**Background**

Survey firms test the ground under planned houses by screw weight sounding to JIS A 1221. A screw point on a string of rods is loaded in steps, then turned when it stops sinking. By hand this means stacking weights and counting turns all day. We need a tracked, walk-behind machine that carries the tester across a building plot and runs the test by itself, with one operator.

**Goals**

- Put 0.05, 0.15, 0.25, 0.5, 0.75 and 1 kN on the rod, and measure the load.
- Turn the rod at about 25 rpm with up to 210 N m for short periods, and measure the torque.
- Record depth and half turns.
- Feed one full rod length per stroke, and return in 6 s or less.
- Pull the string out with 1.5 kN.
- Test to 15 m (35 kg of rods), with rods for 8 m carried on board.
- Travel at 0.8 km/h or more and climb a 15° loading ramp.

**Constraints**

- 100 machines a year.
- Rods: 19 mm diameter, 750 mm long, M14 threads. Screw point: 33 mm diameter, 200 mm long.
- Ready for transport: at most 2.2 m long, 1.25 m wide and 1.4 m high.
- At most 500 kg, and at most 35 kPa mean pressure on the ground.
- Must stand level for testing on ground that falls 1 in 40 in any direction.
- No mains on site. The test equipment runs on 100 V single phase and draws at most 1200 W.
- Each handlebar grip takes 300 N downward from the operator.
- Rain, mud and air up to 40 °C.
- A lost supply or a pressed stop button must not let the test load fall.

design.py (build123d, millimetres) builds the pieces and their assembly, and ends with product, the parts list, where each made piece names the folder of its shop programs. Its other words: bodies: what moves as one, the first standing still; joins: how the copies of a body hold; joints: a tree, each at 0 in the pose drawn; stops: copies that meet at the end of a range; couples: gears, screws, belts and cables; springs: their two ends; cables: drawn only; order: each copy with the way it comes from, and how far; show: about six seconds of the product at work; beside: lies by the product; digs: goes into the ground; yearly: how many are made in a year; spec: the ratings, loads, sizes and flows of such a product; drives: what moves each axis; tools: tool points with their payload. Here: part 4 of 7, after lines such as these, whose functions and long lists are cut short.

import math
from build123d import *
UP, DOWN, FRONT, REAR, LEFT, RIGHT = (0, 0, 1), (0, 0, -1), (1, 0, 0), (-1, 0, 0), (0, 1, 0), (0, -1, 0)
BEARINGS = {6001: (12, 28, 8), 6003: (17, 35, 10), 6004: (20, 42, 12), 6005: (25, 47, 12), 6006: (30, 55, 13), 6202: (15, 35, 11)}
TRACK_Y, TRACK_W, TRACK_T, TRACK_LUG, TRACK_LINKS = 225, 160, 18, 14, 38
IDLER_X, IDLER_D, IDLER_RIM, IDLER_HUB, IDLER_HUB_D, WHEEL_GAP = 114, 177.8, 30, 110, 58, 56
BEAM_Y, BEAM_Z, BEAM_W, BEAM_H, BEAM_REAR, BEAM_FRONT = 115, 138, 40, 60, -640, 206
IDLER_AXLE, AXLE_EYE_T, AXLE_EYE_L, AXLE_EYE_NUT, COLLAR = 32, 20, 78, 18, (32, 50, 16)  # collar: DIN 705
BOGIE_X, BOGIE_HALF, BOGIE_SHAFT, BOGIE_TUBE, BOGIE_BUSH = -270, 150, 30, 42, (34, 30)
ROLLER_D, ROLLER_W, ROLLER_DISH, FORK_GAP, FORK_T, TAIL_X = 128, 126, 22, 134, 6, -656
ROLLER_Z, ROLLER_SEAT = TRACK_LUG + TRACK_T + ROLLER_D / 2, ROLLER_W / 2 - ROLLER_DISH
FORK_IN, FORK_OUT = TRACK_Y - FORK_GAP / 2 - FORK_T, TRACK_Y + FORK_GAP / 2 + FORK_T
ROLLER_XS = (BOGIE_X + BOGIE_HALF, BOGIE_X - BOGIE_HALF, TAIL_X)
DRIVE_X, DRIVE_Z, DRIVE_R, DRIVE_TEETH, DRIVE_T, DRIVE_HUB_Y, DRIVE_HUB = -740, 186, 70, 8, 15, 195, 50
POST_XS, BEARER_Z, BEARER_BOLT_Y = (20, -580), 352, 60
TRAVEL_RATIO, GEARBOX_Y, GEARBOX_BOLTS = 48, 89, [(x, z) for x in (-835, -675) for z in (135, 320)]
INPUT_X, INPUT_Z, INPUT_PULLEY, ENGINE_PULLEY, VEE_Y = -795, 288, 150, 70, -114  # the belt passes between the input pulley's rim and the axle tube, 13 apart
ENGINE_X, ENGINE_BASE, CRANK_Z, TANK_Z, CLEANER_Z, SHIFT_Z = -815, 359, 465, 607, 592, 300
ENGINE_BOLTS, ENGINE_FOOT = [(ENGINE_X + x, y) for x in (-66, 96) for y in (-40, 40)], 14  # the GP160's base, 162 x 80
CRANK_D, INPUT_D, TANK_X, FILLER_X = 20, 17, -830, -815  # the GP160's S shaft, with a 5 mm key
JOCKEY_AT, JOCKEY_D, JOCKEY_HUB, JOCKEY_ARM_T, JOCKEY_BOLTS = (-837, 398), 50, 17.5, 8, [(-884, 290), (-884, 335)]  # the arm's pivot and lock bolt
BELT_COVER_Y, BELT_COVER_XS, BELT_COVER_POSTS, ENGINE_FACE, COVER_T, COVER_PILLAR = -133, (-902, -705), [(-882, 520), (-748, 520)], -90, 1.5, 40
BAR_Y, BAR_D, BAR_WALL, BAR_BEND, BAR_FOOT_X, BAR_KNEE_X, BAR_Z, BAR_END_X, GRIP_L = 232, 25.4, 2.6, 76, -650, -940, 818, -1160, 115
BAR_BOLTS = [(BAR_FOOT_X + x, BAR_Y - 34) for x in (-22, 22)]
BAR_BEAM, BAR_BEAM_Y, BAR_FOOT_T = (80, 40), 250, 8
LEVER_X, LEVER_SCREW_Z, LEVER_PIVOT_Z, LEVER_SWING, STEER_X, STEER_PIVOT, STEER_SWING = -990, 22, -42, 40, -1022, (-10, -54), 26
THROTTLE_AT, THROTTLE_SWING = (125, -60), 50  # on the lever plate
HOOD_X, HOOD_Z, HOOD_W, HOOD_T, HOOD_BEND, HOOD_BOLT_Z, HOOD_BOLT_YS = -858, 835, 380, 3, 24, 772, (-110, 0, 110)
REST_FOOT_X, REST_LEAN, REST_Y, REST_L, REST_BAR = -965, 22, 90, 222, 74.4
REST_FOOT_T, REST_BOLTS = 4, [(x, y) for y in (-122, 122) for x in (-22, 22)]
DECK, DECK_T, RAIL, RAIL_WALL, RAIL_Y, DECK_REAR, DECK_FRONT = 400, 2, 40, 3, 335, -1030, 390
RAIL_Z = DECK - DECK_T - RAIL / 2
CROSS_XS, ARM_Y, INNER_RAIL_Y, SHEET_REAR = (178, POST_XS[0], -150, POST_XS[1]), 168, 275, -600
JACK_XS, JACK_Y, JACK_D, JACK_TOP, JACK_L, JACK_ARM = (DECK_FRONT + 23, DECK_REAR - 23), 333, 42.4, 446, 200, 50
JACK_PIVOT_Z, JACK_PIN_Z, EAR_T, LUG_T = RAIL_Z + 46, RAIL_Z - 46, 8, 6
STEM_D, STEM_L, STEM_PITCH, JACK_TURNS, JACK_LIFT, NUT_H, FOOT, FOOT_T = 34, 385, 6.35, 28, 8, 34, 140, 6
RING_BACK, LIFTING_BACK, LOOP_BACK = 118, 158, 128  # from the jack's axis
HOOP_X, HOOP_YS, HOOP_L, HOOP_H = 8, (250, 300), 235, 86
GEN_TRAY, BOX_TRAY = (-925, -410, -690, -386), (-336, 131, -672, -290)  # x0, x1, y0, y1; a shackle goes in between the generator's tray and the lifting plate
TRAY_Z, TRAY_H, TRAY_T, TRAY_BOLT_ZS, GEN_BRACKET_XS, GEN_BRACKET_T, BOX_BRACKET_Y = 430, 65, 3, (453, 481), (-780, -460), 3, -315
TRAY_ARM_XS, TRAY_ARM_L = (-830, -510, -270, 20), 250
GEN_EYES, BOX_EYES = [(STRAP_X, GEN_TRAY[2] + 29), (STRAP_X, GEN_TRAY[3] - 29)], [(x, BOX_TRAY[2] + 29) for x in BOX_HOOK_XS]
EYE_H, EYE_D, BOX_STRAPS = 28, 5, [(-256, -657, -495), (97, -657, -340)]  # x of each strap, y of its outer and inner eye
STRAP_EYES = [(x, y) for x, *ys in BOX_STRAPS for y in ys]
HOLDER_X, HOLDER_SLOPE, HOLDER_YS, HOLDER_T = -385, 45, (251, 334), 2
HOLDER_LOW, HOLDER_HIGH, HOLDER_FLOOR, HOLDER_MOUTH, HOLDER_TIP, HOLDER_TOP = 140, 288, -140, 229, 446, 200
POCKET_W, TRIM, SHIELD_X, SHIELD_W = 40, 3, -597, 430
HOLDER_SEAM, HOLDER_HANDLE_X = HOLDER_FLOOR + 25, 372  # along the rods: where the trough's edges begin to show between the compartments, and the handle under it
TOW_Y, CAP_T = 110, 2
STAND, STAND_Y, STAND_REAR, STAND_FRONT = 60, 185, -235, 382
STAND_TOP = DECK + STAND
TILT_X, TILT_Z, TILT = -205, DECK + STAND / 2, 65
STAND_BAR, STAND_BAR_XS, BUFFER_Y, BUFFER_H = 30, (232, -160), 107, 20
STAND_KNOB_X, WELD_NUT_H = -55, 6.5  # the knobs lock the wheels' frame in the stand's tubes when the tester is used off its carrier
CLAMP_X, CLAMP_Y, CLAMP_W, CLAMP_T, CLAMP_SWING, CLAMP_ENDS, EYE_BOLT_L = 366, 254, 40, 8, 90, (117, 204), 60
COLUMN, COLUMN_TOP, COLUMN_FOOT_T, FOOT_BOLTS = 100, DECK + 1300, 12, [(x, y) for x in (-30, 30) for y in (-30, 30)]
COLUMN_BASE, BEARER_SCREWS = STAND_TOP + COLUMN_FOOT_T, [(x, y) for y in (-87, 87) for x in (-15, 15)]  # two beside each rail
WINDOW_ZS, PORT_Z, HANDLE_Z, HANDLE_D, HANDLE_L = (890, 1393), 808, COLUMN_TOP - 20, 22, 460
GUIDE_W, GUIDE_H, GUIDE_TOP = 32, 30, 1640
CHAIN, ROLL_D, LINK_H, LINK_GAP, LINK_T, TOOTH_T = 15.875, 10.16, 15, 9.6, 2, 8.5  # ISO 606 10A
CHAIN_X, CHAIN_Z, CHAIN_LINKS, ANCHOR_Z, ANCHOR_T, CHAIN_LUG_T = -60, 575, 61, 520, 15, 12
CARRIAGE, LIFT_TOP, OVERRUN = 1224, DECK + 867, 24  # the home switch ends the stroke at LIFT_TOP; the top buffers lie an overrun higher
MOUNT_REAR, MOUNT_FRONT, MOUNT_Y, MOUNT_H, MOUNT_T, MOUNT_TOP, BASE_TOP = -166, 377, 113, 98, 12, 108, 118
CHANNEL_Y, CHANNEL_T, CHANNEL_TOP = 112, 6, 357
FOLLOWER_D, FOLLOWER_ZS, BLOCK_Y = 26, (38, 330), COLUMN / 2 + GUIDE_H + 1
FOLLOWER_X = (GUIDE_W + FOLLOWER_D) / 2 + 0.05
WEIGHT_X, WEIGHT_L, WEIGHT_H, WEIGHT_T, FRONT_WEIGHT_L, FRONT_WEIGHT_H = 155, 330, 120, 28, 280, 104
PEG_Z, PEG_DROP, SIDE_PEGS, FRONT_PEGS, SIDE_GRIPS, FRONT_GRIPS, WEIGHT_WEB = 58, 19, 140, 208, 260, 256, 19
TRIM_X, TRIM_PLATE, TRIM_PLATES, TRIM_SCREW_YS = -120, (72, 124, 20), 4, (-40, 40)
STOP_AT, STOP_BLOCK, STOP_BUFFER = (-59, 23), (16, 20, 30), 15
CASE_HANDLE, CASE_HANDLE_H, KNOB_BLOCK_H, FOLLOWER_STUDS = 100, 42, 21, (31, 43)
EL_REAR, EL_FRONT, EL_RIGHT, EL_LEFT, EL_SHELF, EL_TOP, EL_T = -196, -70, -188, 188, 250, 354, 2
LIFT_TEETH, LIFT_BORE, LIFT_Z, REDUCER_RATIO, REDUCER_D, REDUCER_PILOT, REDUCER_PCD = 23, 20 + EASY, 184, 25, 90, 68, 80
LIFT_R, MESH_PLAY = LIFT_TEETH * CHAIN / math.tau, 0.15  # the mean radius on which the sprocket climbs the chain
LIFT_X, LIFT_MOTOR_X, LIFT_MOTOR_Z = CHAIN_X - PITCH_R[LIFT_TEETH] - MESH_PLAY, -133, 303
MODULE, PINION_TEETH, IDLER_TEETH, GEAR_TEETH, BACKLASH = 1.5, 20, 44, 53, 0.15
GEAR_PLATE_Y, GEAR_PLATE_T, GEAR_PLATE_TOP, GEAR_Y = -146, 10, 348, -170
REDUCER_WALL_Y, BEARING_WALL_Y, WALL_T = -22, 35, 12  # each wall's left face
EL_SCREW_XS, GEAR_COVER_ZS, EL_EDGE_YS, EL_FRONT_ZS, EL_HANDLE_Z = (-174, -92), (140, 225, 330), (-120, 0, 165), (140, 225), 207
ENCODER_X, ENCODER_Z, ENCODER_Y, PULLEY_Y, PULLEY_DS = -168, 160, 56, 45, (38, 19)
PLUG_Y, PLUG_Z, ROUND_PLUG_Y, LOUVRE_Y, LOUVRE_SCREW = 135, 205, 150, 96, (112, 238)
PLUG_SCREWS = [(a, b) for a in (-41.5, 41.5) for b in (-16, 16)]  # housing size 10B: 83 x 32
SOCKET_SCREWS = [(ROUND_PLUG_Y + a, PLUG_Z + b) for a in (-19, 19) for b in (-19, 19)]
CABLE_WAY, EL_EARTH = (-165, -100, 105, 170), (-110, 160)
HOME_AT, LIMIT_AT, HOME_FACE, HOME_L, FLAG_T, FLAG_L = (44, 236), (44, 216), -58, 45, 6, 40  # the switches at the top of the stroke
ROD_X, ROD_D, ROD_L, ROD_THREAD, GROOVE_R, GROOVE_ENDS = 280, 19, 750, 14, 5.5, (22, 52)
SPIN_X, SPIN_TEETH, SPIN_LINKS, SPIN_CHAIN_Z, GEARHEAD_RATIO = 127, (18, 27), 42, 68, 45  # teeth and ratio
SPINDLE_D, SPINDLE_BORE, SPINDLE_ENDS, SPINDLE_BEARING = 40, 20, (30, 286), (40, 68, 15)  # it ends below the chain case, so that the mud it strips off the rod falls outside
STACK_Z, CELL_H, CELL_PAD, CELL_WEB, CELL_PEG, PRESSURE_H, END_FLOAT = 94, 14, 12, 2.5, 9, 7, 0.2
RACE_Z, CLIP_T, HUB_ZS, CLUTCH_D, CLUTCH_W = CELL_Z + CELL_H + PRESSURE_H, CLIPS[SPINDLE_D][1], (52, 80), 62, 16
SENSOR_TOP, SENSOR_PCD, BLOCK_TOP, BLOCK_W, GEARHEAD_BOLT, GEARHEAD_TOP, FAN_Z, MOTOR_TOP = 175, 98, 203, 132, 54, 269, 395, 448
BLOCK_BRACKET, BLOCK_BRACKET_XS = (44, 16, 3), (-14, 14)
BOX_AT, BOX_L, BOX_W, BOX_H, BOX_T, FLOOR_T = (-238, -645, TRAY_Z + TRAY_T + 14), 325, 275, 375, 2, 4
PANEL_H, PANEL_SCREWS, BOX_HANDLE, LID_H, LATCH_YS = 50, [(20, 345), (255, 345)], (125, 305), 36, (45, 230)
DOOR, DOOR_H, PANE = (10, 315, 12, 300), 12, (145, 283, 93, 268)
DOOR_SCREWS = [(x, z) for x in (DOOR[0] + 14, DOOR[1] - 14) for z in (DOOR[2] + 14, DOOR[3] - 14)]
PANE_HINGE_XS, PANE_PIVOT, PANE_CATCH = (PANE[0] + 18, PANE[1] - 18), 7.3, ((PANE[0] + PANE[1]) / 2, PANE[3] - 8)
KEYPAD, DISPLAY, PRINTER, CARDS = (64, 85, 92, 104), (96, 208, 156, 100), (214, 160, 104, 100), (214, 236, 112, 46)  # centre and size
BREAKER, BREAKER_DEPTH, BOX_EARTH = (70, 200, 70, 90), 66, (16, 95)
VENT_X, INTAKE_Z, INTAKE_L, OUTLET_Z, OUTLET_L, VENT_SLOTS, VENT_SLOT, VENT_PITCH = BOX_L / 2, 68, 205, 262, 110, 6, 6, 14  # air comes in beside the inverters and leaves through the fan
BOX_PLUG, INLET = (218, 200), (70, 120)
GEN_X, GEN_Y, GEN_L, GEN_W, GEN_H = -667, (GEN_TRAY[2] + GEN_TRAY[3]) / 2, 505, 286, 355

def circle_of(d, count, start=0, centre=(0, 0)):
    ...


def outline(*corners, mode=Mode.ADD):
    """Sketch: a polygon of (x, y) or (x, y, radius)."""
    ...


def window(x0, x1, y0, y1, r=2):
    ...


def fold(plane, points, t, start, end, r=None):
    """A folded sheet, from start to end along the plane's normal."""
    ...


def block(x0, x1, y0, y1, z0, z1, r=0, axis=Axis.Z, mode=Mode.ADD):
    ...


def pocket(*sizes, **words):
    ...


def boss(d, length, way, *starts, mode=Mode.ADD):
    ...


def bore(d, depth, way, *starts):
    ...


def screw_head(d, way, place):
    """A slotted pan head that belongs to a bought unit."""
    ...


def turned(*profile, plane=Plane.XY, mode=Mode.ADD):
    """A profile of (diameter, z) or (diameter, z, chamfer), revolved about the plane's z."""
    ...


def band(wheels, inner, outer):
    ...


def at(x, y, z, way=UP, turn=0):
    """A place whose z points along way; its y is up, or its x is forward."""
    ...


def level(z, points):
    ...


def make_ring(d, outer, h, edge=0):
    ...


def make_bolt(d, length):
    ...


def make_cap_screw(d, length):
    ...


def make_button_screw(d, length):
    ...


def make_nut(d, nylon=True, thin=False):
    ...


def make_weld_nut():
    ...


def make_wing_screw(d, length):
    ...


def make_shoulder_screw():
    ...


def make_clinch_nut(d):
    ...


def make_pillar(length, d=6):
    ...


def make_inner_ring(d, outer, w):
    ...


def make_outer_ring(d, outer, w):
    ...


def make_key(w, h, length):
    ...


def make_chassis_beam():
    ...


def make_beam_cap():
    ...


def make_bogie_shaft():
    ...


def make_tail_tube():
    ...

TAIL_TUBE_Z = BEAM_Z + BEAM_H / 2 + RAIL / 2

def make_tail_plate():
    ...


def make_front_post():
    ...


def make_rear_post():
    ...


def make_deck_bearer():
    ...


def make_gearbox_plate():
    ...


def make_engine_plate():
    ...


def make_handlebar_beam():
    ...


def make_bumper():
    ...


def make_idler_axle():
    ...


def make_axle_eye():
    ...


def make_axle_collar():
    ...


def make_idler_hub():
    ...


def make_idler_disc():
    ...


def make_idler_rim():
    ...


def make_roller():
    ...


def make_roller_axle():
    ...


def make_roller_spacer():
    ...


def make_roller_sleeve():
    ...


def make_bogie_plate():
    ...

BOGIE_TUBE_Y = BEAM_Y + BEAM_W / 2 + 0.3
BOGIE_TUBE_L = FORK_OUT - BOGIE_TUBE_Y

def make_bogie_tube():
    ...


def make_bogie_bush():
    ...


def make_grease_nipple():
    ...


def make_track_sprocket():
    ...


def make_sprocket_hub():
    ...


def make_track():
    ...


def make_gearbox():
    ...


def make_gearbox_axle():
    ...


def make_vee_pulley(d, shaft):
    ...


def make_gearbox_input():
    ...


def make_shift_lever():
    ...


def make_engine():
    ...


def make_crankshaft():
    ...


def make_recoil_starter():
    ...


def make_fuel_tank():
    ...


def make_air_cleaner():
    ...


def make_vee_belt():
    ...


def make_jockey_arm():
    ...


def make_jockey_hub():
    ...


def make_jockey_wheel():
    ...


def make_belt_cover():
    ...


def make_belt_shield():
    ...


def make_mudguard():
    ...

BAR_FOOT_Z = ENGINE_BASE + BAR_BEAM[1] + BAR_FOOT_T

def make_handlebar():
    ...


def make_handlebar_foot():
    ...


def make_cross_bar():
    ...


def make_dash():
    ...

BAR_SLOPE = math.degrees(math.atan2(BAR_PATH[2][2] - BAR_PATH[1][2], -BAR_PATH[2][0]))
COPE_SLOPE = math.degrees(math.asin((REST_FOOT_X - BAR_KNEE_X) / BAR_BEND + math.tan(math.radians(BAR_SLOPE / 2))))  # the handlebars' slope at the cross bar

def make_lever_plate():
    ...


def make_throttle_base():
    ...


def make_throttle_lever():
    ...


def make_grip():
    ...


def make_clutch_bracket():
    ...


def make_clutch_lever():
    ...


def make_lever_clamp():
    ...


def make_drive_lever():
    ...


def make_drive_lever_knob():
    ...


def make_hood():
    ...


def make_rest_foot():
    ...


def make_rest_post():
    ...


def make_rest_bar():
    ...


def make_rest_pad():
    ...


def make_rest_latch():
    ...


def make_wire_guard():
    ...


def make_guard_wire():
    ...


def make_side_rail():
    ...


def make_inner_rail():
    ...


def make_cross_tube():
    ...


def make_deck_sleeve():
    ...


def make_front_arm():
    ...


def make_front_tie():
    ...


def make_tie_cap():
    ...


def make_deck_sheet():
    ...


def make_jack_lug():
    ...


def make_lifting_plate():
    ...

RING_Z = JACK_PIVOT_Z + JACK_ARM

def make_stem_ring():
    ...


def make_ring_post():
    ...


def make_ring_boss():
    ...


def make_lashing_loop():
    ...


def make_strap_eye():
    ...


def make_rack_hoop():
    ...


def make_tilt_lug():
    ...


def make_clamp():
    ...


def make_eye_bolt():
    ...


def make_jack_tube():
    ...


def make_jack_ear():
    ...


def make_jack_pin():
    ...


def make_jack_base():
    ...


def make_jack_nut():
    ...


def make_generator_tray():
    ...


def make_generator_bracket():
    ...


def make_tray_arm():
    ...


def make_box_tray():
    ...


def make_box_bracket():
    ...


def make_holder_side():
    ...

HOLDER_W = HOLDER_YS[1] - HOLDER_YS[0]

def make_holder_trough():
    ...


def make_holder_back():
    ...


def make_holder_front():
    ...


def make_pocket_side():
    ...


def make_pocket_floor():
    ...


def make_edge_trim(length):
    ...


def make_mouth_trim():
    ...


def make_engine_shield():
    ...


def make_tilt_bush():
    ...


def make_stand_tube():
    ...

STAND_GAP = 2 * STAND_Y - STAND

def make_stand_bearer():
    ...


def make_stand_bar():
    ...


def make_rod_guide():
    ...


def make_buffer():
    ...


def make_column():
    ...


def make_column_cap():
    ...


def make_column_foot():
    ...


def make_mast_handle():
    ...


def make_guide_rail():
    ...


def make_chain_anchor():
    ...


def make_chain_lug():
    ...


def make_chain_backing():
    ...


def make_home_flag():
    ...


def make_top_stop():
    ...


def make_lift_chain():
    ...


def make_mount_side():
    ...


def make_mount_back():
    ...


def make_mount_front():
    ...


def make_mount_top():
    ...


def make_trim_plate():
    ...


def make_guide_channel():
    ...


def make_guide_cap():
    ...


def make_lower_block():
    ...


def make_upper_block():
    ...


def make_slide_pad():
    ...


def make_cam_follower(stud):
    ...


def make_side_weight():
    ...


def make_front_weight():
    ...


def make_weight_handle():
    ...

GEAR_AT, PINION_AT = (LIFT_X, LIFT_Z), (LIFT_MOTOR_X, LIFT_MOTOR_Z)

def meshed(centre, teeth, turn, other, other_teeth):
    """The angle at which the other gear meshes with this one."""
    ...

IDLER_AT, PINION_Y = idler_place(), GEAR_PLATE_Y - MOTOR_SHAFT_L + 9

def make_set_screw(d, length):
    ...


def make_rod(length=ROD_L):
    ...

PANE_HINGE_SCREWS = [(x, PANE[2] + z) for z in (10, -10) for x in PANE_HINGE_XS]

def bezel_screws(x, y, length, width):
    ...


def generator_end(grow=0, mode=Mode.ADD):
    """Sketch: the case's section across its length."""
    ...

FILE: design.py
def generator_body(x0, x1):
    """The case between two cuts across its length; it stands on z = 0."""
    half = GEN_W / 2
    with BuildSketch(Plane.XZ) as side:
        outline((-GEN_L / 2 + 16, 0, 30), (GEN_L / 2 - 6, 0, 25), (GEN_L / 2 + 4, 230, 200), (GEN_L / 2 - 52, GEN_H, 50), (-GEN_L / 2 + 45, GEN_H, 55), (-GEN_L / 2 - 4, 220, 260))
    extrude(side.sketch, half, both=True)
    with BuildSketch(Plane.YZ) as end:
        generator_end()
    extrude(end.sketch, GEN_L, both=True, mode=Mode.INTERSECT)
    block(x0, x1, -GEN_W, GEN_W, -1, 2 * GEN_H, mode=Mode.INTERSECT)


GEN_SEAMS = (-215, 185)


def make_generator():
    with BuildPart() as handle:
        with BuildSketch(Plane.XZ):
            outline((-205, GEN_H - 10), (-150, GEN_H + 62, 28), (88, GEN_H + 62, 20), (88, GEN_H - 10))
            outline((-152, GEN_H + 1, 8), (-132, GEN_H + 32, 14), (48, GEN_H + 32, 14), (52, GEN_H + 1, 8), mode=Mode.SUBTRACT)
        extrude(amount=21, both=True)
        fillet(handle.edges().filter_by(lambda e: abs(e.center().Y) > 20.9 and e.center().Z > GEN_H - 5), 5)
    with BuildPart() as p:
        half, cover = GEN_W / 2, (-182, 74)  # the service cover's ends
        generator_body(*GEN_SEAMS)
        add(handle.part)
        pocket(82, 164, -half - 1, -half + 34, 130, 232, r=12, axis=Axis.Y)  # starter recess
        pocket(-122, -56, -half, -half + 30, 312, 338, r=11, axis=Axis.Y)  # choke recess
        block(-100, -76, -half + 20, -half + 30, 321, 329, r=3, axis=Axis.Y)  # choke lever
        bore(80, 12, LEFT, (132, -half - 1, 85))
        for k in range(9):
            pocket(-172, -122, -half - 1, -half + 9, 108 + 12.5 * k, 114 + 12.5 * k, r=2.9, axis=Axis.Y)
        for s in (-1, 1):
            pocket(GEN_SEAMS[0], GEN_SEAMS[1], *sorted((s * (half - 4), s * (half + 2))), 247, 250)
        for x in cover:
            with BuildSketch(Plane.YZ.offset(x)):
                generator_end(2)
                generator_end(-2.5, Mode.SUBTRACT)
                window(-70, 70, -10, 2 * GEN_H, 0)
            extrude(amount=2, mode=Mode.SUBTRACT)
        pocket(*cover, -72, -70, GEN_H - 2.5, GEN_H + 1)
        for x, z in ((-150, GEN_H + 40), (70, GEN_H + 14)):  # the handle's screws
            bore(13, 9, LEFT, (x, -21, z))
            screw_head(9, RIGHT, (x, -12, z))
    return p.part


def make_generator_front():
    with BuildPart() as p:
        generator_body(GEN_SEAMS[1], GEN_L)
        pocket(GEN_L / 2 - 14, GEN_L, -100, 100, 60, 215, r=10, axis=Axis.X)
        for y, z, w in ((15, 165, 46), (15, 100, 46), (-62, 165, 30), (-62, 110, 30), (70, 130, 26)):
            block(GEN_L / 2 - 15, GEN_L / 2 - 8, y - w / 2, y + w / 2, z - 22, z + 22, r=4, axis=Axis.X)
        for s in (-1, 1):  # the cover's screws
            bore(18, 10, (0, -s, 0), (GEN_SEAMS[1] + 22, s * GEN_W / 2, 240))
            screw_head(11, (0, s, 0), (GEN_SEAMS[1] + 22, s * (GEN_W / 2 - 10), 240))
    return p.part


def make_generator_back():
    with BuildPart() as p:
        generator_body(-GEN_L, GEN_SEAMS[0])
        for y, z in [(y, 80 + 16 * k) for y in (-90, -28, 34) for k in range(13)]:
            pocket(-GEN_L, -GEN_L / 2 + 18, y, y + 56, z, z + 8)
        exhaust = (-GEN_L / 2 + 22, 0, 236)
        bore(58, 40, REAR, exhaust)
        boss(22, 18, REAR, exhaust)
        bore(18, 18, REAR, exhaust)
    return p.part


def make_fuel_cap():
    with BuildPart() as p:
        turned((0, 0), (104, 0), (88, 22), (56, 24), (56, 28), (68, 28), (66, 52, 4), (34, 52), (32, 64, 3), (0, 64))
        bore(14, 25, UP, *level(28, circle_of(74, 8)))  # finger grips
    return p.part


def make_starter_grip():
    with BuildPart() as p:
        block(-11, 11, -40, 40, 8, 30, r=9, axis=Axis.X)
        boss(16, 9, UP, (0, 0, 0))
    return p.part


def make_engine_switch():
    with BuildPart() as p:
        turned((0, 0), (76, 0), (76, 4), (48, 4), (44, 12), (0, 12))
        block(-5, 5, -22, 22, 12, 22, r=4)
    return p.part


def make_generator_strap():
    with BuildPart() as p:  # about the middle of the generator's underside
        half, top, low = GEN_TRAY[2] - GEN_Y - 0.1, GEN_H + 62.1, -TRAY_T - 22
        side = [(half + 12.5, low), (half, low + 12), (half, TRAY_H), (-GEN_W / 2 - 1.1, 240), (-126.6, 328), (-18, top)]
        fold(Plane.YZ, side + [(-y, z) for y, z in side[::-1]], 2.5, -11, 11, r=6)
    return p.part


def make_box_strap(x, outer, inner):
    with BuildPart() as p:  # x and y as the machine's y and z; it runs through two eyes and over the box's handle
        low, high = TRAY_Z + TRAY_T + EYE_H, BOX_AT[2] + BOX_HANDLE[1]
        legs = [y for y in (BOX_AT[1] + BOX_HANDLE[0] + s * CASE_HANDLE / 2 for s in (1, -1)) if y < inner]
        with BuildSketch():
            band([(outer, low, EYE_D / 2 + 0.2), (inner, low, EYE_D / 2 + 0.2), *[(y, high, 8) for y in legs]], 0.02, 2)
        extrude(amount=7.5, both=True)
    return p.part


def make_hammer():
    with BuildPart() as p:
        block(-50, 50, -19, 19, 0, 38, r=5, axis=Axis.X)
        turned((0, 38), (26, 38), (26, 110), (32, 125), (32, 250, 5), (0, 250))
    return p.part


# ---------------------------------------------------------------- places; of a pair, the right one comes first
def copies(piece, *places):
    return [place * piece for place in places]


def pair(x, y, z, way=UP, turn=0):
    """The right and the left place; way and turn are the left one's."""
    return [at(x, -y, z, {LEFT: RIGHT, RIGHT: LEFT}.get(way, way), -turn), at(x, y, z, way, turn)]


def plates(x, ys, z, t, turn=0):
    """Upright plates along the machine, with their inner faces at ys on both sides."""
    return [at(x, s * y + t * (s > 0), z, RIGHT, turn) for s in (-1, 1) for y in ys]


def on(frames, *places):
    """Each place on each frame; a number is a step along the frame's z."""
    frames = frames if isinstance(frames, list) else [frames]
    return [f * (q if isinstance(q, Location) else Pos(0, 0, q)) for f in frames for q in places]


def flat(points, z, way=UP):
    return [at(x, y, z, way) for x, y in points]


def upright(points, y, way):
    return [at(x, y, z, way) for x, z in points]


CAR, BOX, GEN = Pos(0, 0, CARRIAGE), Pos(*BOX_AT), Pos(GEN_X, GEN_Y, TRAY_Z + TRAY_T)
CORNERS = [(x, s, e) for s in (-1, 1) for x, e in zip(JACK_XS, (1, -1))]
OUT = {-1: RIGHT, 1: LEFT}
ROLLERS = [at(x, s * TRACK_Y, ROLLER_Z, OUT[s]) for s in (-1, 1) for x in ROLLER_XS]
IDLERS, AXLES = pair(IDLER_X, TRACK_Y, BEAM_Z, LEFT), pair(DRIVE_X, 0, DRIVE_Z, LEFT)
VEE_PULLEYS = upright([(ENGINE_X, CRANK_Z), (INPUT_X, INPUT_Z)], VEE_Y, RIGHT)
WHEEL_ENDS = [q for s in (-1, 1) for q in (at(IDLER_X, s * (TRACK_Y + IDLER_HUB / 2 + 0.2), BEAM_Z, OUT[s]), at(DRIVE_X, s * (DRIVE_HUB_Y + DRIVE_HUB), DRIVE_Z, OUT[s]))]
BOGIES, COLLARS = [pair(x, BOGIE_TUBE_Y, BEAM_Z, LEFT) for x in (BOGIE_X, IDLER_X)]
JOCKEY = at(JOCKEY_AT[0], -GEARBOX_Y - 6 - JOCKEY_ARM_T, JOCKEY_AT[1], RIGHT)
LEVER_PLATE, LEVER_CLAMPS = at(BAR_KNEE_X, BAR_Y, BAR_Z, RIGHT, -BAR_SLOPE), [at(LEVER_X, -BAR_Y, BAR_Z, UP, 180), at(LEVER_X, BAR_Y, BAR_Z)]
THROTTLE, STEERING = LEVER_PLATE * Pos(*THROTTLE_AT, 1.5), pair(STEER_X, BAR_Y, BAR_Z)
BAR_HOLES, REST_HOLES = [(x, s * y) for s in (-1, 1) for x, y in BAR_BOLTS], [(REST_FOOT_X + x, y) for x, y in REST_BOLTS]
HOLDER, REST = at(HOLDER_X, 0, DECK, RIGHT, HOLDER_SLOPE), at(REST_FOOT_X, 0, HOOD_Z, RIGHT, -REST_LEAN)
LATCH = REST * Pos(0, REST_L, 0) * Rot(-90, 0, 0)
HOLDER_MIDDLE, HOLDER_SIDES = -sum(HOLDER_YS) / 2, (-HOLDER_YS[0], -HOLDER_YS[1] - HOLDER_T)
HOLDER_HANDLE, TOW_LUGS = HOLDER * at(HOLDER_HANDLE_X, HOLDER_LOW, HOLDER_MIDDLE, LEFT), [at(CROSS_XS[0], y + LUG_T / 2, JACK_PIN_Z, RIGHT, 180) for y in (-TOW_Y, TOW_Y)]  # a loop and two lugs serve as handle and tow hitch
ROD_STEP = (HOLDER_W - 2 * TRIM - ROD_D) / 3
SPARE_RODS = [(HOLDER_LOW + HOLDER_T + ROD_D / 2 + row * math.sqrt(ROD_D**2 - ROD_STEP**2 / 4), HOLDER_YS[0] + TRIM + ROD_D / 2 + ROD_STEP * (k + row % 2 / 2)) for row in range(3) for k in range(4 - row % 2)]
FORK = EAR_T / 2 + 0.3 + LUG_T
JACK_NUT_Z = JACK_TOP - JACK_L - NUT_H
CLAMPS = [at(CLAMP_X, -CLAMP_Y, DECK, UP, 180), at(CLAMP_X, CLAMP_Y, DECK)]
RING_SCREW_L = 25
RING_SCREWS = [at(x - e * RING_BACK, s * JACK_Y, RING_Z + JACK_D / 2 - 3.2 + RING_SCREW_L) for x, s, e in CORNERS]
SIDE_WEIGHTS, FRONT_WEIGHT = on(CAR, at(WEIGHT_X, -MOUNT_Y, 0, RIGHT), at(WEIGHT_X, MOUNT_Y, 0, LEFT, 180)), CAR * at(MOUNT_FRONT, 0, 0, FRONT)
FOLLOWERS = [[CAR * at(x, s * BLOCK_Y, z, OUT[s]) for s in (-1, 1) for x in (-FOLLOWER_X, FOLLOWER_X)] for z in FOLLOWER_ZS]
TRIM_SCREWS = [CAR * at(TRIM_X, y, MOUNT_H - TRIM_PLATES * TRIM_PLATE[2], DOWN) for y in TRIM_SCREW_YS]
LIFT_TURN = math.degrees((CARRIAGE + LIFT_Z - CHAIN_Z) % CHAIN / LIFT_R)
REDUCER, LIFT_OUTPUT = [CAR * at(LIFT_X, REDUCER_WALL_Y - WALL_T, LIFT_Z, LEFT, turn) for turn in (0, LIFT_TURN)]
LIFT_MOTOR, CLUTCH = CAR * at(LIFT_MOTOR_X, GEAR_PLATE_Y, LIFT_MOTOR_Z, LEFT), CAR * at(LIFT_X, GEAR_Y, LIFT_Z, LEFT)
IDLER_TURN = meshed(PINION_AT, PINION_TEETH, 0, IDLER_AT, IDLER_TEETH)
STUD = CAR * at(IDLER_AT[0], GEAR_PLATE_Y - GEAR_PLATE_T, IDLER_AT[1], RIGHT)
ENCODER = CAR * at(ENCODER_X, ENCODER_Y + 2, ENCODER_Z, LEFT)
PLUGS = [CAR * at(EL_REAR, PLUG_Y, PLUG_Z, REAR), BOX * at(0, *BOX_PLUG, REAR)]
HANDLES = on(CAR, *pair(LIFT_MOTOR_X, EL_LEFT, EL_HANDLE_Z, LEFT)) + on(BOX, at(0, *BOX_HANDLE, REAR), at(BOX_L, *BOX_HANDLE, FRONT))
CHUCK, SPIN = CAR * Pos(ROD_X, 0, 0), CAR * Pos(SPIN_X, 0, 0)
DRIVE_SHAFT = SPIN * Rot(0, 0, 180)
BEARING_ZS = (STACK_Z, RACE_Z), (STACK_Z + SPINDLE_BEARING[2], STACK_Z + 2 * SPINDLE_BEARING[2])
BEZELS = on(BOX, at(*KEYPAD[:2], BOX_H), at(*DISPLAY[:2], BOX_H), *upright([PRINTER[:2], CARDS[:2]], 0, RIGHT), at(0, *BREAKER[:2], REAR))
BEZEL_SCREWS = [f * Pos(x, y, 0) for f, unit in zip(BEZELS, (KEYPAD, DISPLAY, PRINTER, CARDS, BREAKER)) for x, y in bezel_screws(0, 0, *unit[2:])]
BEHIND = at(0, 0, -BOX_T, DOWN)  # from a screw's hole in a 2 mm sheet to the nut behind it
BLOCK_SIDE = SPIN * at(0, -BLOCK_W / 2, SENSOR_TOP + BLOCK_BRACKET[1] / 2 + 1, RIGHT)
PLUG_HOLES = on(PLUGS, *flat(PLUG_SCREWS, 0)) + [CAR * at(EL_FRONT, *q, FRONT) for q in SOCKET_SCREWS]
PANEL_HOLES = [BOX * at(x, y, z, way) for x, way in ((0, REAR), (BOX_L, FRONT)) for y, z in PANEL_SCREWS]
LOUVRE_HOLES, DOOR_HOLES = on(CAR, at(EL_REAR, *LOUVRE_SCREW, REAR), at(EL_FRONT, *LOUVRE_SCREW, FRONT)), on(BOX, *upright(DOOR_SCREWS, 0, RIGHT))
PANE_HINGES, PANE_HOLES = [BOX * at(x, -DOOR_H, PANE[2], RIGHT) for x in PANE_HINGE_XS], on(BOX, *upright(PANE_HINGE_SCREWS, -DOOR_H, RIGHT))
LID = BOX * at(0, 0, BOX_H + LID_H, DOWN)
FAN = BOX * at(VENT_X, BOX_W - BOX_T, OUTLET_Z, RIGHT)
EARTHS = [CAR * at(*EL_EARTH, BASE_TOP, UP, 180), BOX * at(*BOX_EARTH, FLOOR_T, UP, 90)]
DECK_BOLTS = [(x, y) for x in POST_XS for y in (-BEARER_BOLT_Y, BEARER_BOLT_Y)]

if __name__ == "__main__":
    rod = make_rod()
    assembly = Compound(children=[
        *copies(make_chassis_beam(), *pair(BEAM_REAR, BEAM_Y, BEAM_Z, FRONT)),  # Chassis beam
        *copies(make_axle_eye(), *[at(IDLER_X, s * BEAM_Y + AXLE_EYE_T / 2, BEAM_Z, RIGHT) for s in (-1, 1)]),  # Axle eye
        *copies(make_beam_cap(), *pair(BEAM_FRONT, BEAM_Y, BEAM_Z, FRONT)),  # Beam cap
        at(BOGIE_X, FORK_OUT + 0.3, BEAM_Z, RIGHT) * make_bogie_shaft(),  # Bogie shaft
        at(POST_XS[1], FORK_OUT + 4, TAIL_TUBE_Z, RIGHT) * make_tail_tube(),  # Tail tube
        *copies(make_tail_plate(), *plates(TAIL_X, (FORK_IN, FORK_OUT - FORK_T), ROLLER_Z, FORK_T)),  # Tail plate
        *copies(make_front_post(), *pair(POST_XS[0], BEAM_Y, BEAM_Z + BEAM_H / 2)),  # Front post

        *copies(make_rear_post(), *pair(POST_XS[1], BEAM_Y, TAIL_TUBE_Z + RAIL / 2)),  # Rear post
        *copies(make_deck_bearer(), *[at(x, 0, BEARER_Z) for x in POST_XS]),  # Deck bearer
        *copies(make_gearbox_plate(), *plates(DRIVE_X, [GEARBOX_Y], DRIVE_Z, 6)),  # Gearbox plate
        at(ENGINE_X, 0, ENGINE_BASE - 6) * make_engine_plate(),  # Engine plate
        *copies(make_weld_nut(), *flat(ENGINE_BOLTS, ENGINE_BASE - 6, DOWN), *pair(CLAMP_X, STAND_Y, STAND_TOP - 3, DOWN), *pair(STAND_KNOB_X, STAND_Y, STAND_TOP)),  # Weld nut
        at(BAR_FOOT_X, BAR_BEAM_Y, ENGINE_BASE + BAR_BEAM[1] / 2, RIGHT) * make_handlebar_beam(),  # Handlebar beam
        at(-872, 0, BEAM_Z) * make_bumper(),  # Bumper
        at(ENGINE_X, 0, CRANK_Z) * make_engine(),  # Engine
        at(ENGINE_X, 0, CRANK_Z, RIGHT) * make_crankshaft(),  # Crankshaft
        at(ENGINE_X, 120, CRANK_Z, LEFT) * make_recoil_starter(),  # Recoil starter
        at(TANK_X, 0, TANK_Z) * make_fuel_tank(),  # Fuel tank
        at(ENGINE_X + 125, 0, CLEANER_Z) * make_air_cleaner(),  # Air cleaner
        *copies(make_bolt(8, 30), *flat(ENGINE_BOLTS, ENGINE_BASE + ENGINE_FOOT)),  # Engine bolt
        at(DRIVE_X, 0, DRIVE_Z) * make_gearbox(),  # Gearbox
        *copies(make_gearbox_axle(), *AXLES),  # Gearbox axle
        at(INPUT_X, 0, INPUT_Z, RIGHT) * make_gearbox_input(),  # Gearbox input
        *copies(make_bolt(8, 20), *upright(GEARBOX_BOLTS, -GEARBOX_Y - 6, RIGHT), *upright(GEARBOX_BOLTS, GEARBOX_Y + 6, LEFT)),  # Gearbox bolt
        at(DRIVE_X - 124, 0, SHIFT_Z) * make_shift_lever(),  # Shift lever
        *[place * Pos(shaft / 2 - 3, 0, -8) * make_key(5, 5, 16) for place, shaft in zip(VEE_PULLEYS, (CRANK_D, INPUT_D))],  # Pulley key
        VEE_PULLEYS[0] * make_vee_pulley(ENGINE_PULLEY, CRANK_D),  # Engine pulley
        VEE_PULLEYS[1] * make_vee_pulley(INPUT_PULLEY, INPUT_D),  # Input pulley
        at(0, VEE_Y, 0, RIGHT) * make_vee_belt(),  # Vee belt
        at(JOCKEY_BOLTS[0][0], -GEARBOX_Y - 6, JOCKEY_BOLTS[0][1], RIGHT) * make_jockey_arm(),  # Jockey arm
        JOCKEY * make_jockey_hub(),  # Jockey hub
        JOCKEY * Pos(0, 0, 4) * make_jockey_wheel(),  # Jockey wheel
        *copies(make_bolt(8, 25), *upright(JOCKEY_BOLTS, -GEARBOX_Y - 6 - JOCKEY_ARM_T, RIGHT), *on(JOCKEY, JOCKEY_HUB)),  # Jockey bolt
        *copies(make_nut(8), *upright(JOCKEY_BOLTS, -GEARBOX_Y, LEFT), THROTTLE * at(0, 0, -3, DOWN)),  # Lock nut
        at(0, ENGINE_FACE, 0, RIGHT) * make_belt_shield(),  # Belt shield
        *copies(make_pillar(COVER_PILLAR), *upright(BELT_COVER_POSTS, ENGINE_FACE - COVER_T, RIGHT)),  # Cover pillar
        at(0, BELT_COVER_Y, 0, LEFT) * make_belt_cover(),  # Belt cover
        *copies(make_button_screw(6, 10), *upright(BELT_COVER_POSTS, BELT_COVER_Y, RIGHT)),  # Belt cover screw
        *copies(make_key(8, 7, 40), *on(AXLES, Pos(8.5, 0, DRIVE_HUB_Y + 5))),  # Axle key
        *copies(make_sprocket_hub(), *on(AXLES, DRIVE_HUB_Y)),  # Sprocket hub
        *copies(make_track_sprocket(), *on(AXLES, TRACK_Y - DRIVE_T / 2)),  # Track sprocket
        *copies(make_bogie_tube(), *BOGIES),  # Bogie tube
        *copies(make_bogie_bush(), *on(BOGIES, 0, BOGIE_TUBE_L - BOGIE_BUSH[1])),  # Bogie bush
        *copies(make_grease_nipple(), *on(BOGIES, at(BOGIE_TUBE / 2, 0, BOGIE_TUBE_L / 2, FRONT))),  # Grease nipple
        *copies(make_ring(13, 37, 3), *on(BOGIES, BOGIE_TUBE_L + 0.3)),  # Bogie washer
        *copies(make_bolt(12, 25), *on(BOGIES, BOGIE_TUBE_L + 3.3)),  # Bogie bolt
        *copies(make_bogie_plate(), *plates(BOGIE_X, (FORK_IN, FORK_OUT - FORK_T), BEAM_Z, FORK_T)),  # Bogie plate
        *copies(make_roller(), *ROLLERS),  # Roller
        *copies(make_outer_ring(*BEARINGS[6202]), *on(ROLLERS, -ROLLER_SEAT, ROLLER_SEAT - BEARINGS[6202][2])),  # Roller bearing outer
        *copies(make_inner_ring(*BEARINGS[6202]), *on(ROLLERS, -ROLLER_SEAT, ROLLER_SEAT - BEARINGS[6202][2])),  # Roller bearing inner
        *copies(make_roller_spacer(), *on(ROLLERS, 0.05 - FORK_GAP / 2, ROLLER_SEAT + 0.05)),  # Roller spacer
        *copies(make_roller_sleeve(), *on(ROLLERS, BEARINGS[6202][2] - ROLLER_SEAT)),  # Roller sleeve
        *copies(make_roller_axle(), *on(ROLLERS, FORK_IN - TRACK_Y)),  # Roller axle
        *copies(make_ring(13, 24, 2.5), *on(ROLLERS, FORK_OUT - TRACK_Y)),  # Roller washer
        *copies(make_nut(12), *on(ROLLERS, FORK_OUT - TRACK_Y + 2.5)),  # Roller nut
        at(IDLER_X, 0, BEAM_Z, LEFT) * make_idler_axle(),  # Idler axle
        *copies(make_bolt(10, 60), *pair(BEAM_FRONT + 6, BEAM_Y, BEAM_Z, FRONT)),  # Tension bolt
        *copies(make_axle_collar(), *COLLARS),  # Axle collar
        *copies(make_set_screw(8, 10), *on(COLLARS, at(IDLER_AXLE / 2 + 10, 0, COLLAR[2] / 2, FRONT))),  # Collar screw
        *copies(make_idler_hub(), *IDLERS),  # Idler hub
        *copies(make_idler_disc(), *on(IDLERS, -WHEEL_GAP / 2 - 18, WHEEL_GAP / 2 + 12)),  # Idler disc
        *copies(make_idler_rim(), *on(IDLERS, -WHEEL_GAP / 2 - IDLER_RIM, WHEEL_GAP / 2)),  # Idler rim
        *copies(make_outer_ring(*BEARINGS[6005]), *on(IDLERS, -IDLER_HUB / 2, IDLER_HUB / 2 - BEARINGS[6005][2])),  # Idler bearing outer
        *copies(make_inner_ring(*BEARINGS[6005]), *on(IDLERS, -IDLER_HUB / 2, IDLER_HUB / 2 - BEARINGS[6005][2])),  # Idler bearing inner
        *copies(make_ring(10.5, 30, 2.5), *WHEEL_ENDS),  # End washer
        *copies(make_bolt(10, 20), *on(WHEEL_ENDS, 2.5)),  # End bolt
        *copies(make_track(), at(0, -TRACK_Y, 0, RIGHT), at(0, TRACK_Y, 0, RIGHT)),  # Track
        *copies(make_mudguard(), *pair(BAR_FOOT_X, BAR_BOLTS[0][1], ENGINE_BASE - 6)),  # Mudguard
        *copies(make_handlebar_foot(), at(BAR_FOOT_X, -BAR_Y, BAR_FOOT_Z - BAR_FOOT_T, UP, 180), at(BAR_FOOT_X, BAR_Y, BAR_FOOT_Z - BAR_FOOT_T)),  # Handlebar foot
        *copies(make_handlebar(), *pair(BAR_FOOT_X, BAR_Y, BAR_FOOT_Z)),  # Handlebar
        LEVER_PLATE * make_lever_plate(),  # Lever plate
        THROTTLE * make_throttle_base(),  # Throttle base
        THROTTLE * make_throttle_lever(),  # Throttle lever
        at(REST_FOOT_X, 0, BAR_Z, RIGHT, -COPE_SLOPE) * make_cross_bar(),  # Cross bar
        at(HOOD_X, 0, HOOD_Z) * make_dash(),  # Dash
        *copies(make_bolt(10, 70), *flat(BAR_HOLES, BAR_FOOT_Z)),  # Handlebar bolt
        *copies(make_nut(10), *flat(BAR_HOLES, ENGINE_BASE - 9, DOWN)),  # Handlebar nut
        at(LEVER_X, BAR_Y, BAR_Z) * make_drive_lever(),  # Drive lever
        *copies(make_lever_clamp(), *LEVER_CLAMPS),  # Lever clamp
        *copies(make_cap_screw(5, 16), *on(LEVER_CLAMPS + STEERING, at(0, 8, LEVER_SCREW_Z, LEFT))),  # Lever screw
        at(LEVER_X, BAR_Y - 20, BAR_Z - 125, DOWN) * make_drive_lever_knob(),  # Drive lever knob
        *copies(make_clutch_bracket(), *STEERING),  # Clutch bracket
        *copies(make_clutch_lever(), *STEERING),  # Clutch lever
        *copies(make_grip(), *pair(BAR_END_X + GRIP_L - 6, BAR_Y, BAR_Z, REAR)),  # Grip
        at(HOOD_X, 0, HOOD_Z) * make_hood(),  # Hood
        *copies(make_bolt(6, 16), *[at(HOOD_X, y, HOOD_BOLT_Z, FRONT) for y in HOOD_BOLT_YS], *flat(REST_HOLES, HOOD_Z + REST_FOOT_T)),  # Hood bolt
        *copies(make_clinch_nut(6), *[at(HOOD_X - 2 * HOOD_T, y, HOOD_BOLT_Z, REAR) for y in HOOD_BOLT_YS], *flat(REST_HOLES, HOOD_Z - 2 * HOOD_T, DOWN)),  # Hood nut
        at(REST_FOOT_X, 0, HOOD_Z) * make_rest_foot(),  # Rest foot
        *copies(make_rest_post(), *on(REST, REST_Y, -REST_Y - 12)),  # Rest post
        REST * Pos(0, REST_BAR, -REST_Y) * make_rest_bar(),  # Rest bar
        *copies(make_rest_pad(), *on(REST * Pos(0, REST_BAR, 0), 14, -48)),  # Rest pad
        *copies(make_bolt(8, 25), *on(REST, at(0, REST_BAR, REST_Y + 12), at(0, REST_BAR, -REST_Y - 12, DOWN))),  # Rest bolt
        LATCH * make_rest_latch(),  # Rest latch
        LATCH * Pos(0, -REST_Y - 6, 4) * make_ring(6.4, 12, 0.5),  # Latch washer
        LATCH * Pos(0, -REST_Y - 6, 4.5) * make_bolt(6, 16),  # Latch bolt
        LATCH * Pos(0, REST_Y + 6, 4) * make_wing_screw(6, 16),  # Latch screw
        at(HOOD_X, 0, 765) * make_wire_guard(),  # Wire guard
        at(HOOD_X + 83, 176, 765 - 72 / 5, RIGHT) * make_guard_wire(),  # Guard wire
        *copies(make_side_rail(), *pair(DECK_REAR + CAP_T, RAIL_Y, RAIL_Z, FRONT)),  # Side rail
        *copies(make_cross_tube(), *[at(x, RAIL_Y - RAIL / 2, RAIL_Z, RIGHT) for x in CROSS_XS]),  # Cross tube
        *copies(make_deck_sleeve(), *flat(DECK_BOLTS, RAIL_Z - RAIL / 2), *pair(CLAMP_X, CLAMP_Y, RAIL_Z - RAIL / 2), *flat(BAR_HOLES, ENGINE_BASE)),  # Deck sleeve
        *copies(make_inner_rail(), *pair(CROSS_XS[3] - RAIL / 2, INNER_RAIL_Y, RAIL_Z, REAR)),  # Inner rail
        *copies(make_front_arm(), *pair(CROSS_XS[0] + RAIL / 2, ARM_Y, RAIL_Z, FRONT)),  # Front arm
        *copies(make_front_tie(), *pair(DECK_FRONT - RAIL / 2, ARM_Y - RAIL / 2, RAIL_Z, LEFT)),  # Front tie
        *copies(make_tie_cap(), *pair(DECK_FRONT - RAIL / 2, ARM_Y - RAIL / 2, RAIL_Z, RIGHT), *pair(DECK_FRONT, RAIL_Y, RAIL_Z, REAR), *pair(DECK_REAR, RAIL_Y, RAIL_Z, FRONT)),  # Tie cap
        at(0, 0, DECK - DECK_T) * make_deck_sheet(),  # Deck sheet
        *copies(make_jack_lug(), *[at(x - e * JACK_ARM, s * JACK_Y + y, z, RIGHT, turn) for x, s, e in CORNERS for z, turn in ((JACK_PIVOT_Z, 0), (JACK_PIN_Z, 180)) for y in (LUG_T - FORK, FORK)], *TOW_LUGS),  # Jack lug
        *copies(make_lifting_plate(), *[at(x - e * LIFTING_BACK, s * (RAIL_Y + RAIL / 2) + 6 * (s > 0), RAIL_Z - RAIL / 2, RIGHT) for x, s, e in CORNERS]),  # Lifting plate
        *copies(make_ring_post(), *[at(x - e * RING_BACK, s * JACK_Y + 4, (RING_Z - JACK_D / 2 + RAIL_Z + RAIL / 2) / 2, RIGHT) for x, s, e in CORNERS]),  # Ring post
        *copies(make_stem_ring(), *[at(x - e * RING_BACK - 18, s * JACK_Y, RING_Z, FRONT) for x, s, e in CORNERS]),  # Stem ring
        *copies(make_ring_boss(), *[at(x - e * RING_BACK, s * JACK_Y, RING_Z + JACK_D / 2) for x, s, e in CORNERS]),  # Ring boss
        *copies(make_wing_screw(10, RING_SCREW_L), *RING_SCREWS),  # Ring screw
        *copies(make_lashing_loop(), *[at(x - e * LOOP_BACK, s * RAIL_Y, RAIL_Z - RAIL / 2) for x, s, e in CORNERS], HOLDER_HANDLE),  # Lashing loop
        *copies(make_rack_hoop(), *[at(HOOP_X, y, DECK) for y in HOOP_YS]),  # Rack hoop
        *copies(make_tilt_lug(), *plates(TILT_X, [STAND_Y + STAND / 2 + 0.5], TILT_Z, 6)),  # Tilt lug
        *copies(make_generator_bracket(), *[at(x, GEN_TRAY[3], TRAY_Z) for x in GEN_BRACKET_XS]),  # Generator bracket
        *copies(make_tray_arm(), *[at(x, -RAIL_Y - RAIL / 2, TRAY_Z, REAR) for x in TRAY_ARM_XS]),  # Tray arm
        *copies(make_box_bracket(), *[at(x, BOX_BRACKET_Y, DECK, FRONT) for x in (BOX_TRAY[0] - 6, BOX_TRAY[1])]),  # Box bracket
        *copies(make_holder_side(), *on(HOLDER, *HOLDER_SIDES)),  # Holder side
        HOLDER * Pos(0, 0, -HOLDER_YS[1]) * make_holder_trough(),  # Holder trough
        HOLDER * at((HOLDER_TOP + HOLDER_FLOOR) / 2, HOLDER_HIGH, HOLDER_MIDDLE, RIGHT) * make_holder_back(),  # Holder back
        HOLDER * at(HOLDER_MOUTH / 2 + 2, HOLDER_T, HOLDER_MIDDLE, RIGHT) * make_holder_front(),  # Holder front
        *copies(make_pocket_side(), *on(HOLDER * Pos(0, HOLDER_HIGH, 0), POCKET_W - HOLDER_YS[1], HOLDER_SIDES[1])),  # Pocket side
        HOLDER * Pos(0, HOLDER_HIGH, -HOLDER_YS[1]) * make_pocket_floor(),  # Pocket floor
        at(SHIELD_X, 0, DECK) * make_engine_shield(),  # Engine shield
        *copies(make_edge_trim(225), *[HOLDER * at(HOLDER_TOP, HOLDER_HIGH, z + 1, UP, -math.degrees(math.atan2(HOLDER_HIGH - HOLDER_LOW, HOLDER_TIP - HOLDER_TOP))) * Pos(24, 0, 0) for z in HOLDER_SIDES]),  # Long trim
        HOLDER * Pos(HOLDER_MOUTH, 0, HOLDER_MIDDLE) * make_mouth_trim(),  # Short trim
        *copies(make_bolt(10, 60), *flat(DECK_BOLTS, DECK)),  # Deck bolt
        *copies(make_nut(10), *flat(DECK_BOLTS, BEARER_Z, DOWN)),  # Deck nut
        *copies(make_jack_tube(), *[at(x, s * JACK_Y, JACK_TOP - JACK_L) for x, s, e in CORNERS]),  # Jack tube
        *copies(make_jack_ear(), *[at(x - e * JACK_ARM, s * JACK_Y + EAR_T / 2, z, RIGHT, 90 - 90 * e) for x, s, e in CORNERS for z in (JACK_PIVOT_Z, JACK_PIN_Z)]),  # Jack ear
        *copies(make_bolt(12, 35), *[at(x - e * JACK_ARM, s * (JACK_Y + FORK), JACK_PIVOT_Z, OUT[s]) for x, s, e in CORNERS]),  # Jack bolt
        *copies(make_nut(12), *[at(x - e * JACK_ARM, s * (JACK_Y - FORK), JACK_PIVOT_Z, OUT[-s]) for x, s, e in CORNERS]),  # Jack lock nut
        *copies(make_jack_pin(), *[at(x - e * JACK_ARM, s * (JACK_Y + FORK), JACK_PIN_Z, OUT[s]) for x, s, e in CORNERS]),  # Jack pin
        *copies(make_jack_base(), *[at(x, s * JACK_Y, 0) for x, s, e in CORNERS]),  # Jack base
        *copies(make_jack_nut(), *[at(x, s * JACK_Y, JACK_NUT_Z, UP, 60) for x, s, e in CORNERS]),  # Jack nut
        *copies(make_clamp(), *CLAMPS),  # Clamp
        *copies(make_bolt(10, 70), *on(CLAMPS, CLAMP_T + 0.1)),  # Clamp bolt
        *copies(make_nut(10), *pair(CLAMP_X, CLAMP_Y, RAIL_Z - RAIL / 2, DOWN)),  # Clamp nut
        *copies(make_eye_bolt(), *pair(CLAMP_X, STAND_Y, STAND_TOP + CLAMP_T, UP, 45)),  # Eye bolt
        at(GEN_TRAY[0], GEN_TRAY[2], TRAY_Z) * make_generator_tray(),  # Generator tray
        at(BOX_TRAY[0], BOX_TRAY[2], TRAY_Z) * make_box_tray(),  # Box tray
        *copies(make_strap_eye(), *flat(GEN_EYES + BOX_EYES, TRAY_Z), *[at(x, y, TRAY_Z + TRAY_T, DOWN, 90) for x, y in STRAP_EYES]),  # Strap eye
        *copies(make_bolt(8, 20), *[at(x, GEN_TRAY[3] - TRAY_T, z, RIGHT) for x in GEN_BRACKET_XS for z in TRAY_BOLT_ZS]),  # Generator tray bolt
        *copies(make_nut(8), *[at(x, GEN_TRAY[3] + GEN_BRACKET_T, z, LEFT) for x in GEN_BRACKET_XS for z in TRAY_BOLT_ZS]),  # Generator tray nut
        *copies(make_bolt(8, 20), *[at(x + 6 * way[0], BOX_BRACKET_Y, z, way) for x, way in zip(BOX_TRAY, (REAR, FRONT)) for z in TRAY_BOLT_ZS]),  # Box tray bolt
        *copies(make_nut(8), *[at(x + TRAY_T * way[0], BOX_BRACKET_Y, z, way) for x, way in zip(BOX_TRAY, (FRONT, REAR)) for z in TRAY_BOLT_ZS]),  # Box tray nut
        *copies(make_stand_tube(), *pair(STAND_REAR, STAND_Y, TILT_Z, FRONT)),  # Stand tube
        *copies(make_tilt_bush(), *pair(TILT_X, STAND_Y - STAND / 2, TILT_Z, LEFT)),  # Tilt bush
        at(0, 0, STAND_TOP) * make_stand_bearer(),  # Stand bearer
        *copies(make_stand_bar(), *[at(x, STAND_GAP / 2, STAND_TOP - STAND_BAR / 2, RIGHT) for x in STAND_BAR_XS]),  # Stand bar
        at(ROD_X, 0, STAND_TOP - STAND_BAR - 6) * make_rod_guide(),  # Rod guide
        *copies(make_buffer(), *pair(0, BUFFER_Y, STAND_TOP)),  # Buffer
        *copies(make_bolt(12, 90), *pair(TILT_X, STAND_Y + STAND / 2 + 6.5, TILT_Z, LEFT)),  # Tilt bolt
        *copies(make_nut(12), *pair(TILT_X, STAND_GAP / 2 - 0.1, TILT_Z, RIGHT)),  # Tilt nut
        at(0, 0, COLUMN_BASE) * make_column(),  # Column
        at(0, 0, STAND_TOP) * make_column_foot(),  # Column foot
        at(0, 0, COLUMN_TOP - 4) * make_column_cap(),  # Column cap
        at(0, HANDLE_L / 2, HANDLE_Z, RIGHT) * make_mast_handle(),  # Mast handle
        *copies(make_guide_rail(), *pair(0, (COLUMN + GUIDE_H) / 2, COLUMN_BASE)),  # Guide rail
        at(CHAIN_X, 0, ANCHOR_Z) * make_chain_anchor(),  # Chain anchor
        at(CHAIN_X, CHAIN_LUG_T / 2, CHAIN_Z + CHAIN_LINKS * CHAIN, RIGHT) * make_chain_lug(),  # Chain lug
        at(-COLUMN / 2 - 2, 0, CHAIN_Z + CHAIN) * make_chain_backing(),  # Chain backing
        at(-(COLUMN + FLAG_T) / 2, HOME_AT[0] - 2, LIFT_TOP + HOME_AT[1] - 4) * make_home_flag(),  # Home flag
        *copies(make_top_stop(), *pair(-(COLUMN + STOP_BLOCK[0]) / 2, STOP_AT[1], LIFT_TOP + OVERRUN + BASE_TOP + STOP_BUFFER)),  # Top stop
        at(CHAIN_X, 0, CHAIN_Z, RIGHT) * make_lift_chain(),  # Lift chain
        at(CHAIN_X, 0, ANCHOR_Z, DOWN, 30) * make_nut(10),  # Chain nut
        *copies(make_bolt(10, 20), *flat(FOOT_BOLTS, STAND_TOP - 6, DOWN)),  # Column bolt
        *copies(make_mount_side(), *on(CAR, *plates(0, [MOUNT_Y - MOUNT_T], 0, MOUNT_T))),  # Mount side
        CAR * at(MOUNT_REAR, 0, 0, FRONT) * make_mount_back(),  # Mount back
        CAR * at(MOUNT_FRONT - MOUNT_T, 0, 0, FRONT) * make_mount_front(),  # Mount front
        CAR * at(0, 0, MOUNT_H) * make_mount_top(),  # Mount top
        *copies(make_guide_channel(), *on(CAR, at(0, -CHANNEL_Y, MOUNT_TOP, UP, 180), at(0, CHANNEL_Y, MOUNT_TOP))),  # Guide channel
        CAR * at(0, 0, CHANNEL_TOP) * make_guide_cap(),  # Guide cap
        *copies(make_lower_block(), *on(CAR, *pair(0, BLOCK_Y, FOLLOWER_ZS[0], LEFT))),  # Lower block
        *copies(make_upper_block(), *on(CAR, *pair(0, BLOCK_Y, FOLLOWER_ZS[1], LEFT))),  # Upper block
        *copies(make_slide_pad(), *[CAR * at(0, s * BLOCK_Y, z, OUT[s]) for s in (-1, 1) for z in FOLLOWER_ZS]),  # Slide pad
        *copies(make_cam_follower(FOLLOWER_STUDS[0]), *FOLLOWERS[0]),  # Lower follower
        *copies(make_cam_follower(FOLLOWER_STUDS[1]), *FOLLOWERS[1]),  # Upper follower
        *copies(make_nut(10), *on(FOLLOWERS[0], MOUNT_Y - MOUNT_T - BLOCK_Y)),  # Lower follower nut
        *copies(make_nut(10), *on(FOLLOWERS[1], CHANNEL_Y - BLOCK_Y)),  # Upper follower nut
        *copies(make_side_weight(), *SIDE_WEIGHTS),  # Side weight
        FRONT_WEIGHT * make_front_weight(),  # Front weight
        *copies(make_weight_handle(), *on(SIDE_WEIGHTS, *[Pos(s * SIDE_GRIPS / 2, WEIGHT_H / 2, WEIGHT_T) for s in (-1, 1)]), *on(FRONT_WEIGHT, *[Pos(s * FRONT_GRIPS / 2, FRONT_WEIGHT_H / 2, WEIGHT_T) for s in (-1, 1)])),  # Weight handle
        *copies(make_shoulder_screw(), *on(SIDE_WEIGHTS, *[Pos(s * SIDE_PEGS / 2, PEG_Z, 0) for s in (-1, 1)]), *on(FRONT_WEIGHT, *[Pos(s * FRONT_PEGS / 2, PEG_Z, 0) for s in (-1, 1)])),  # Weight screw

        *copies(make_trim_plate(), *on(CAR * Pos(TRIM_X, 0, 0), *[MOUNT_H - (k + 1) * TRIM_PLATE[2] for k in range(TRIM_PLATES)])),  # Trim plate
        *copies(make_ring(8.4, 16, 1.6), *TRIM_SCREWS),  # Trim washer
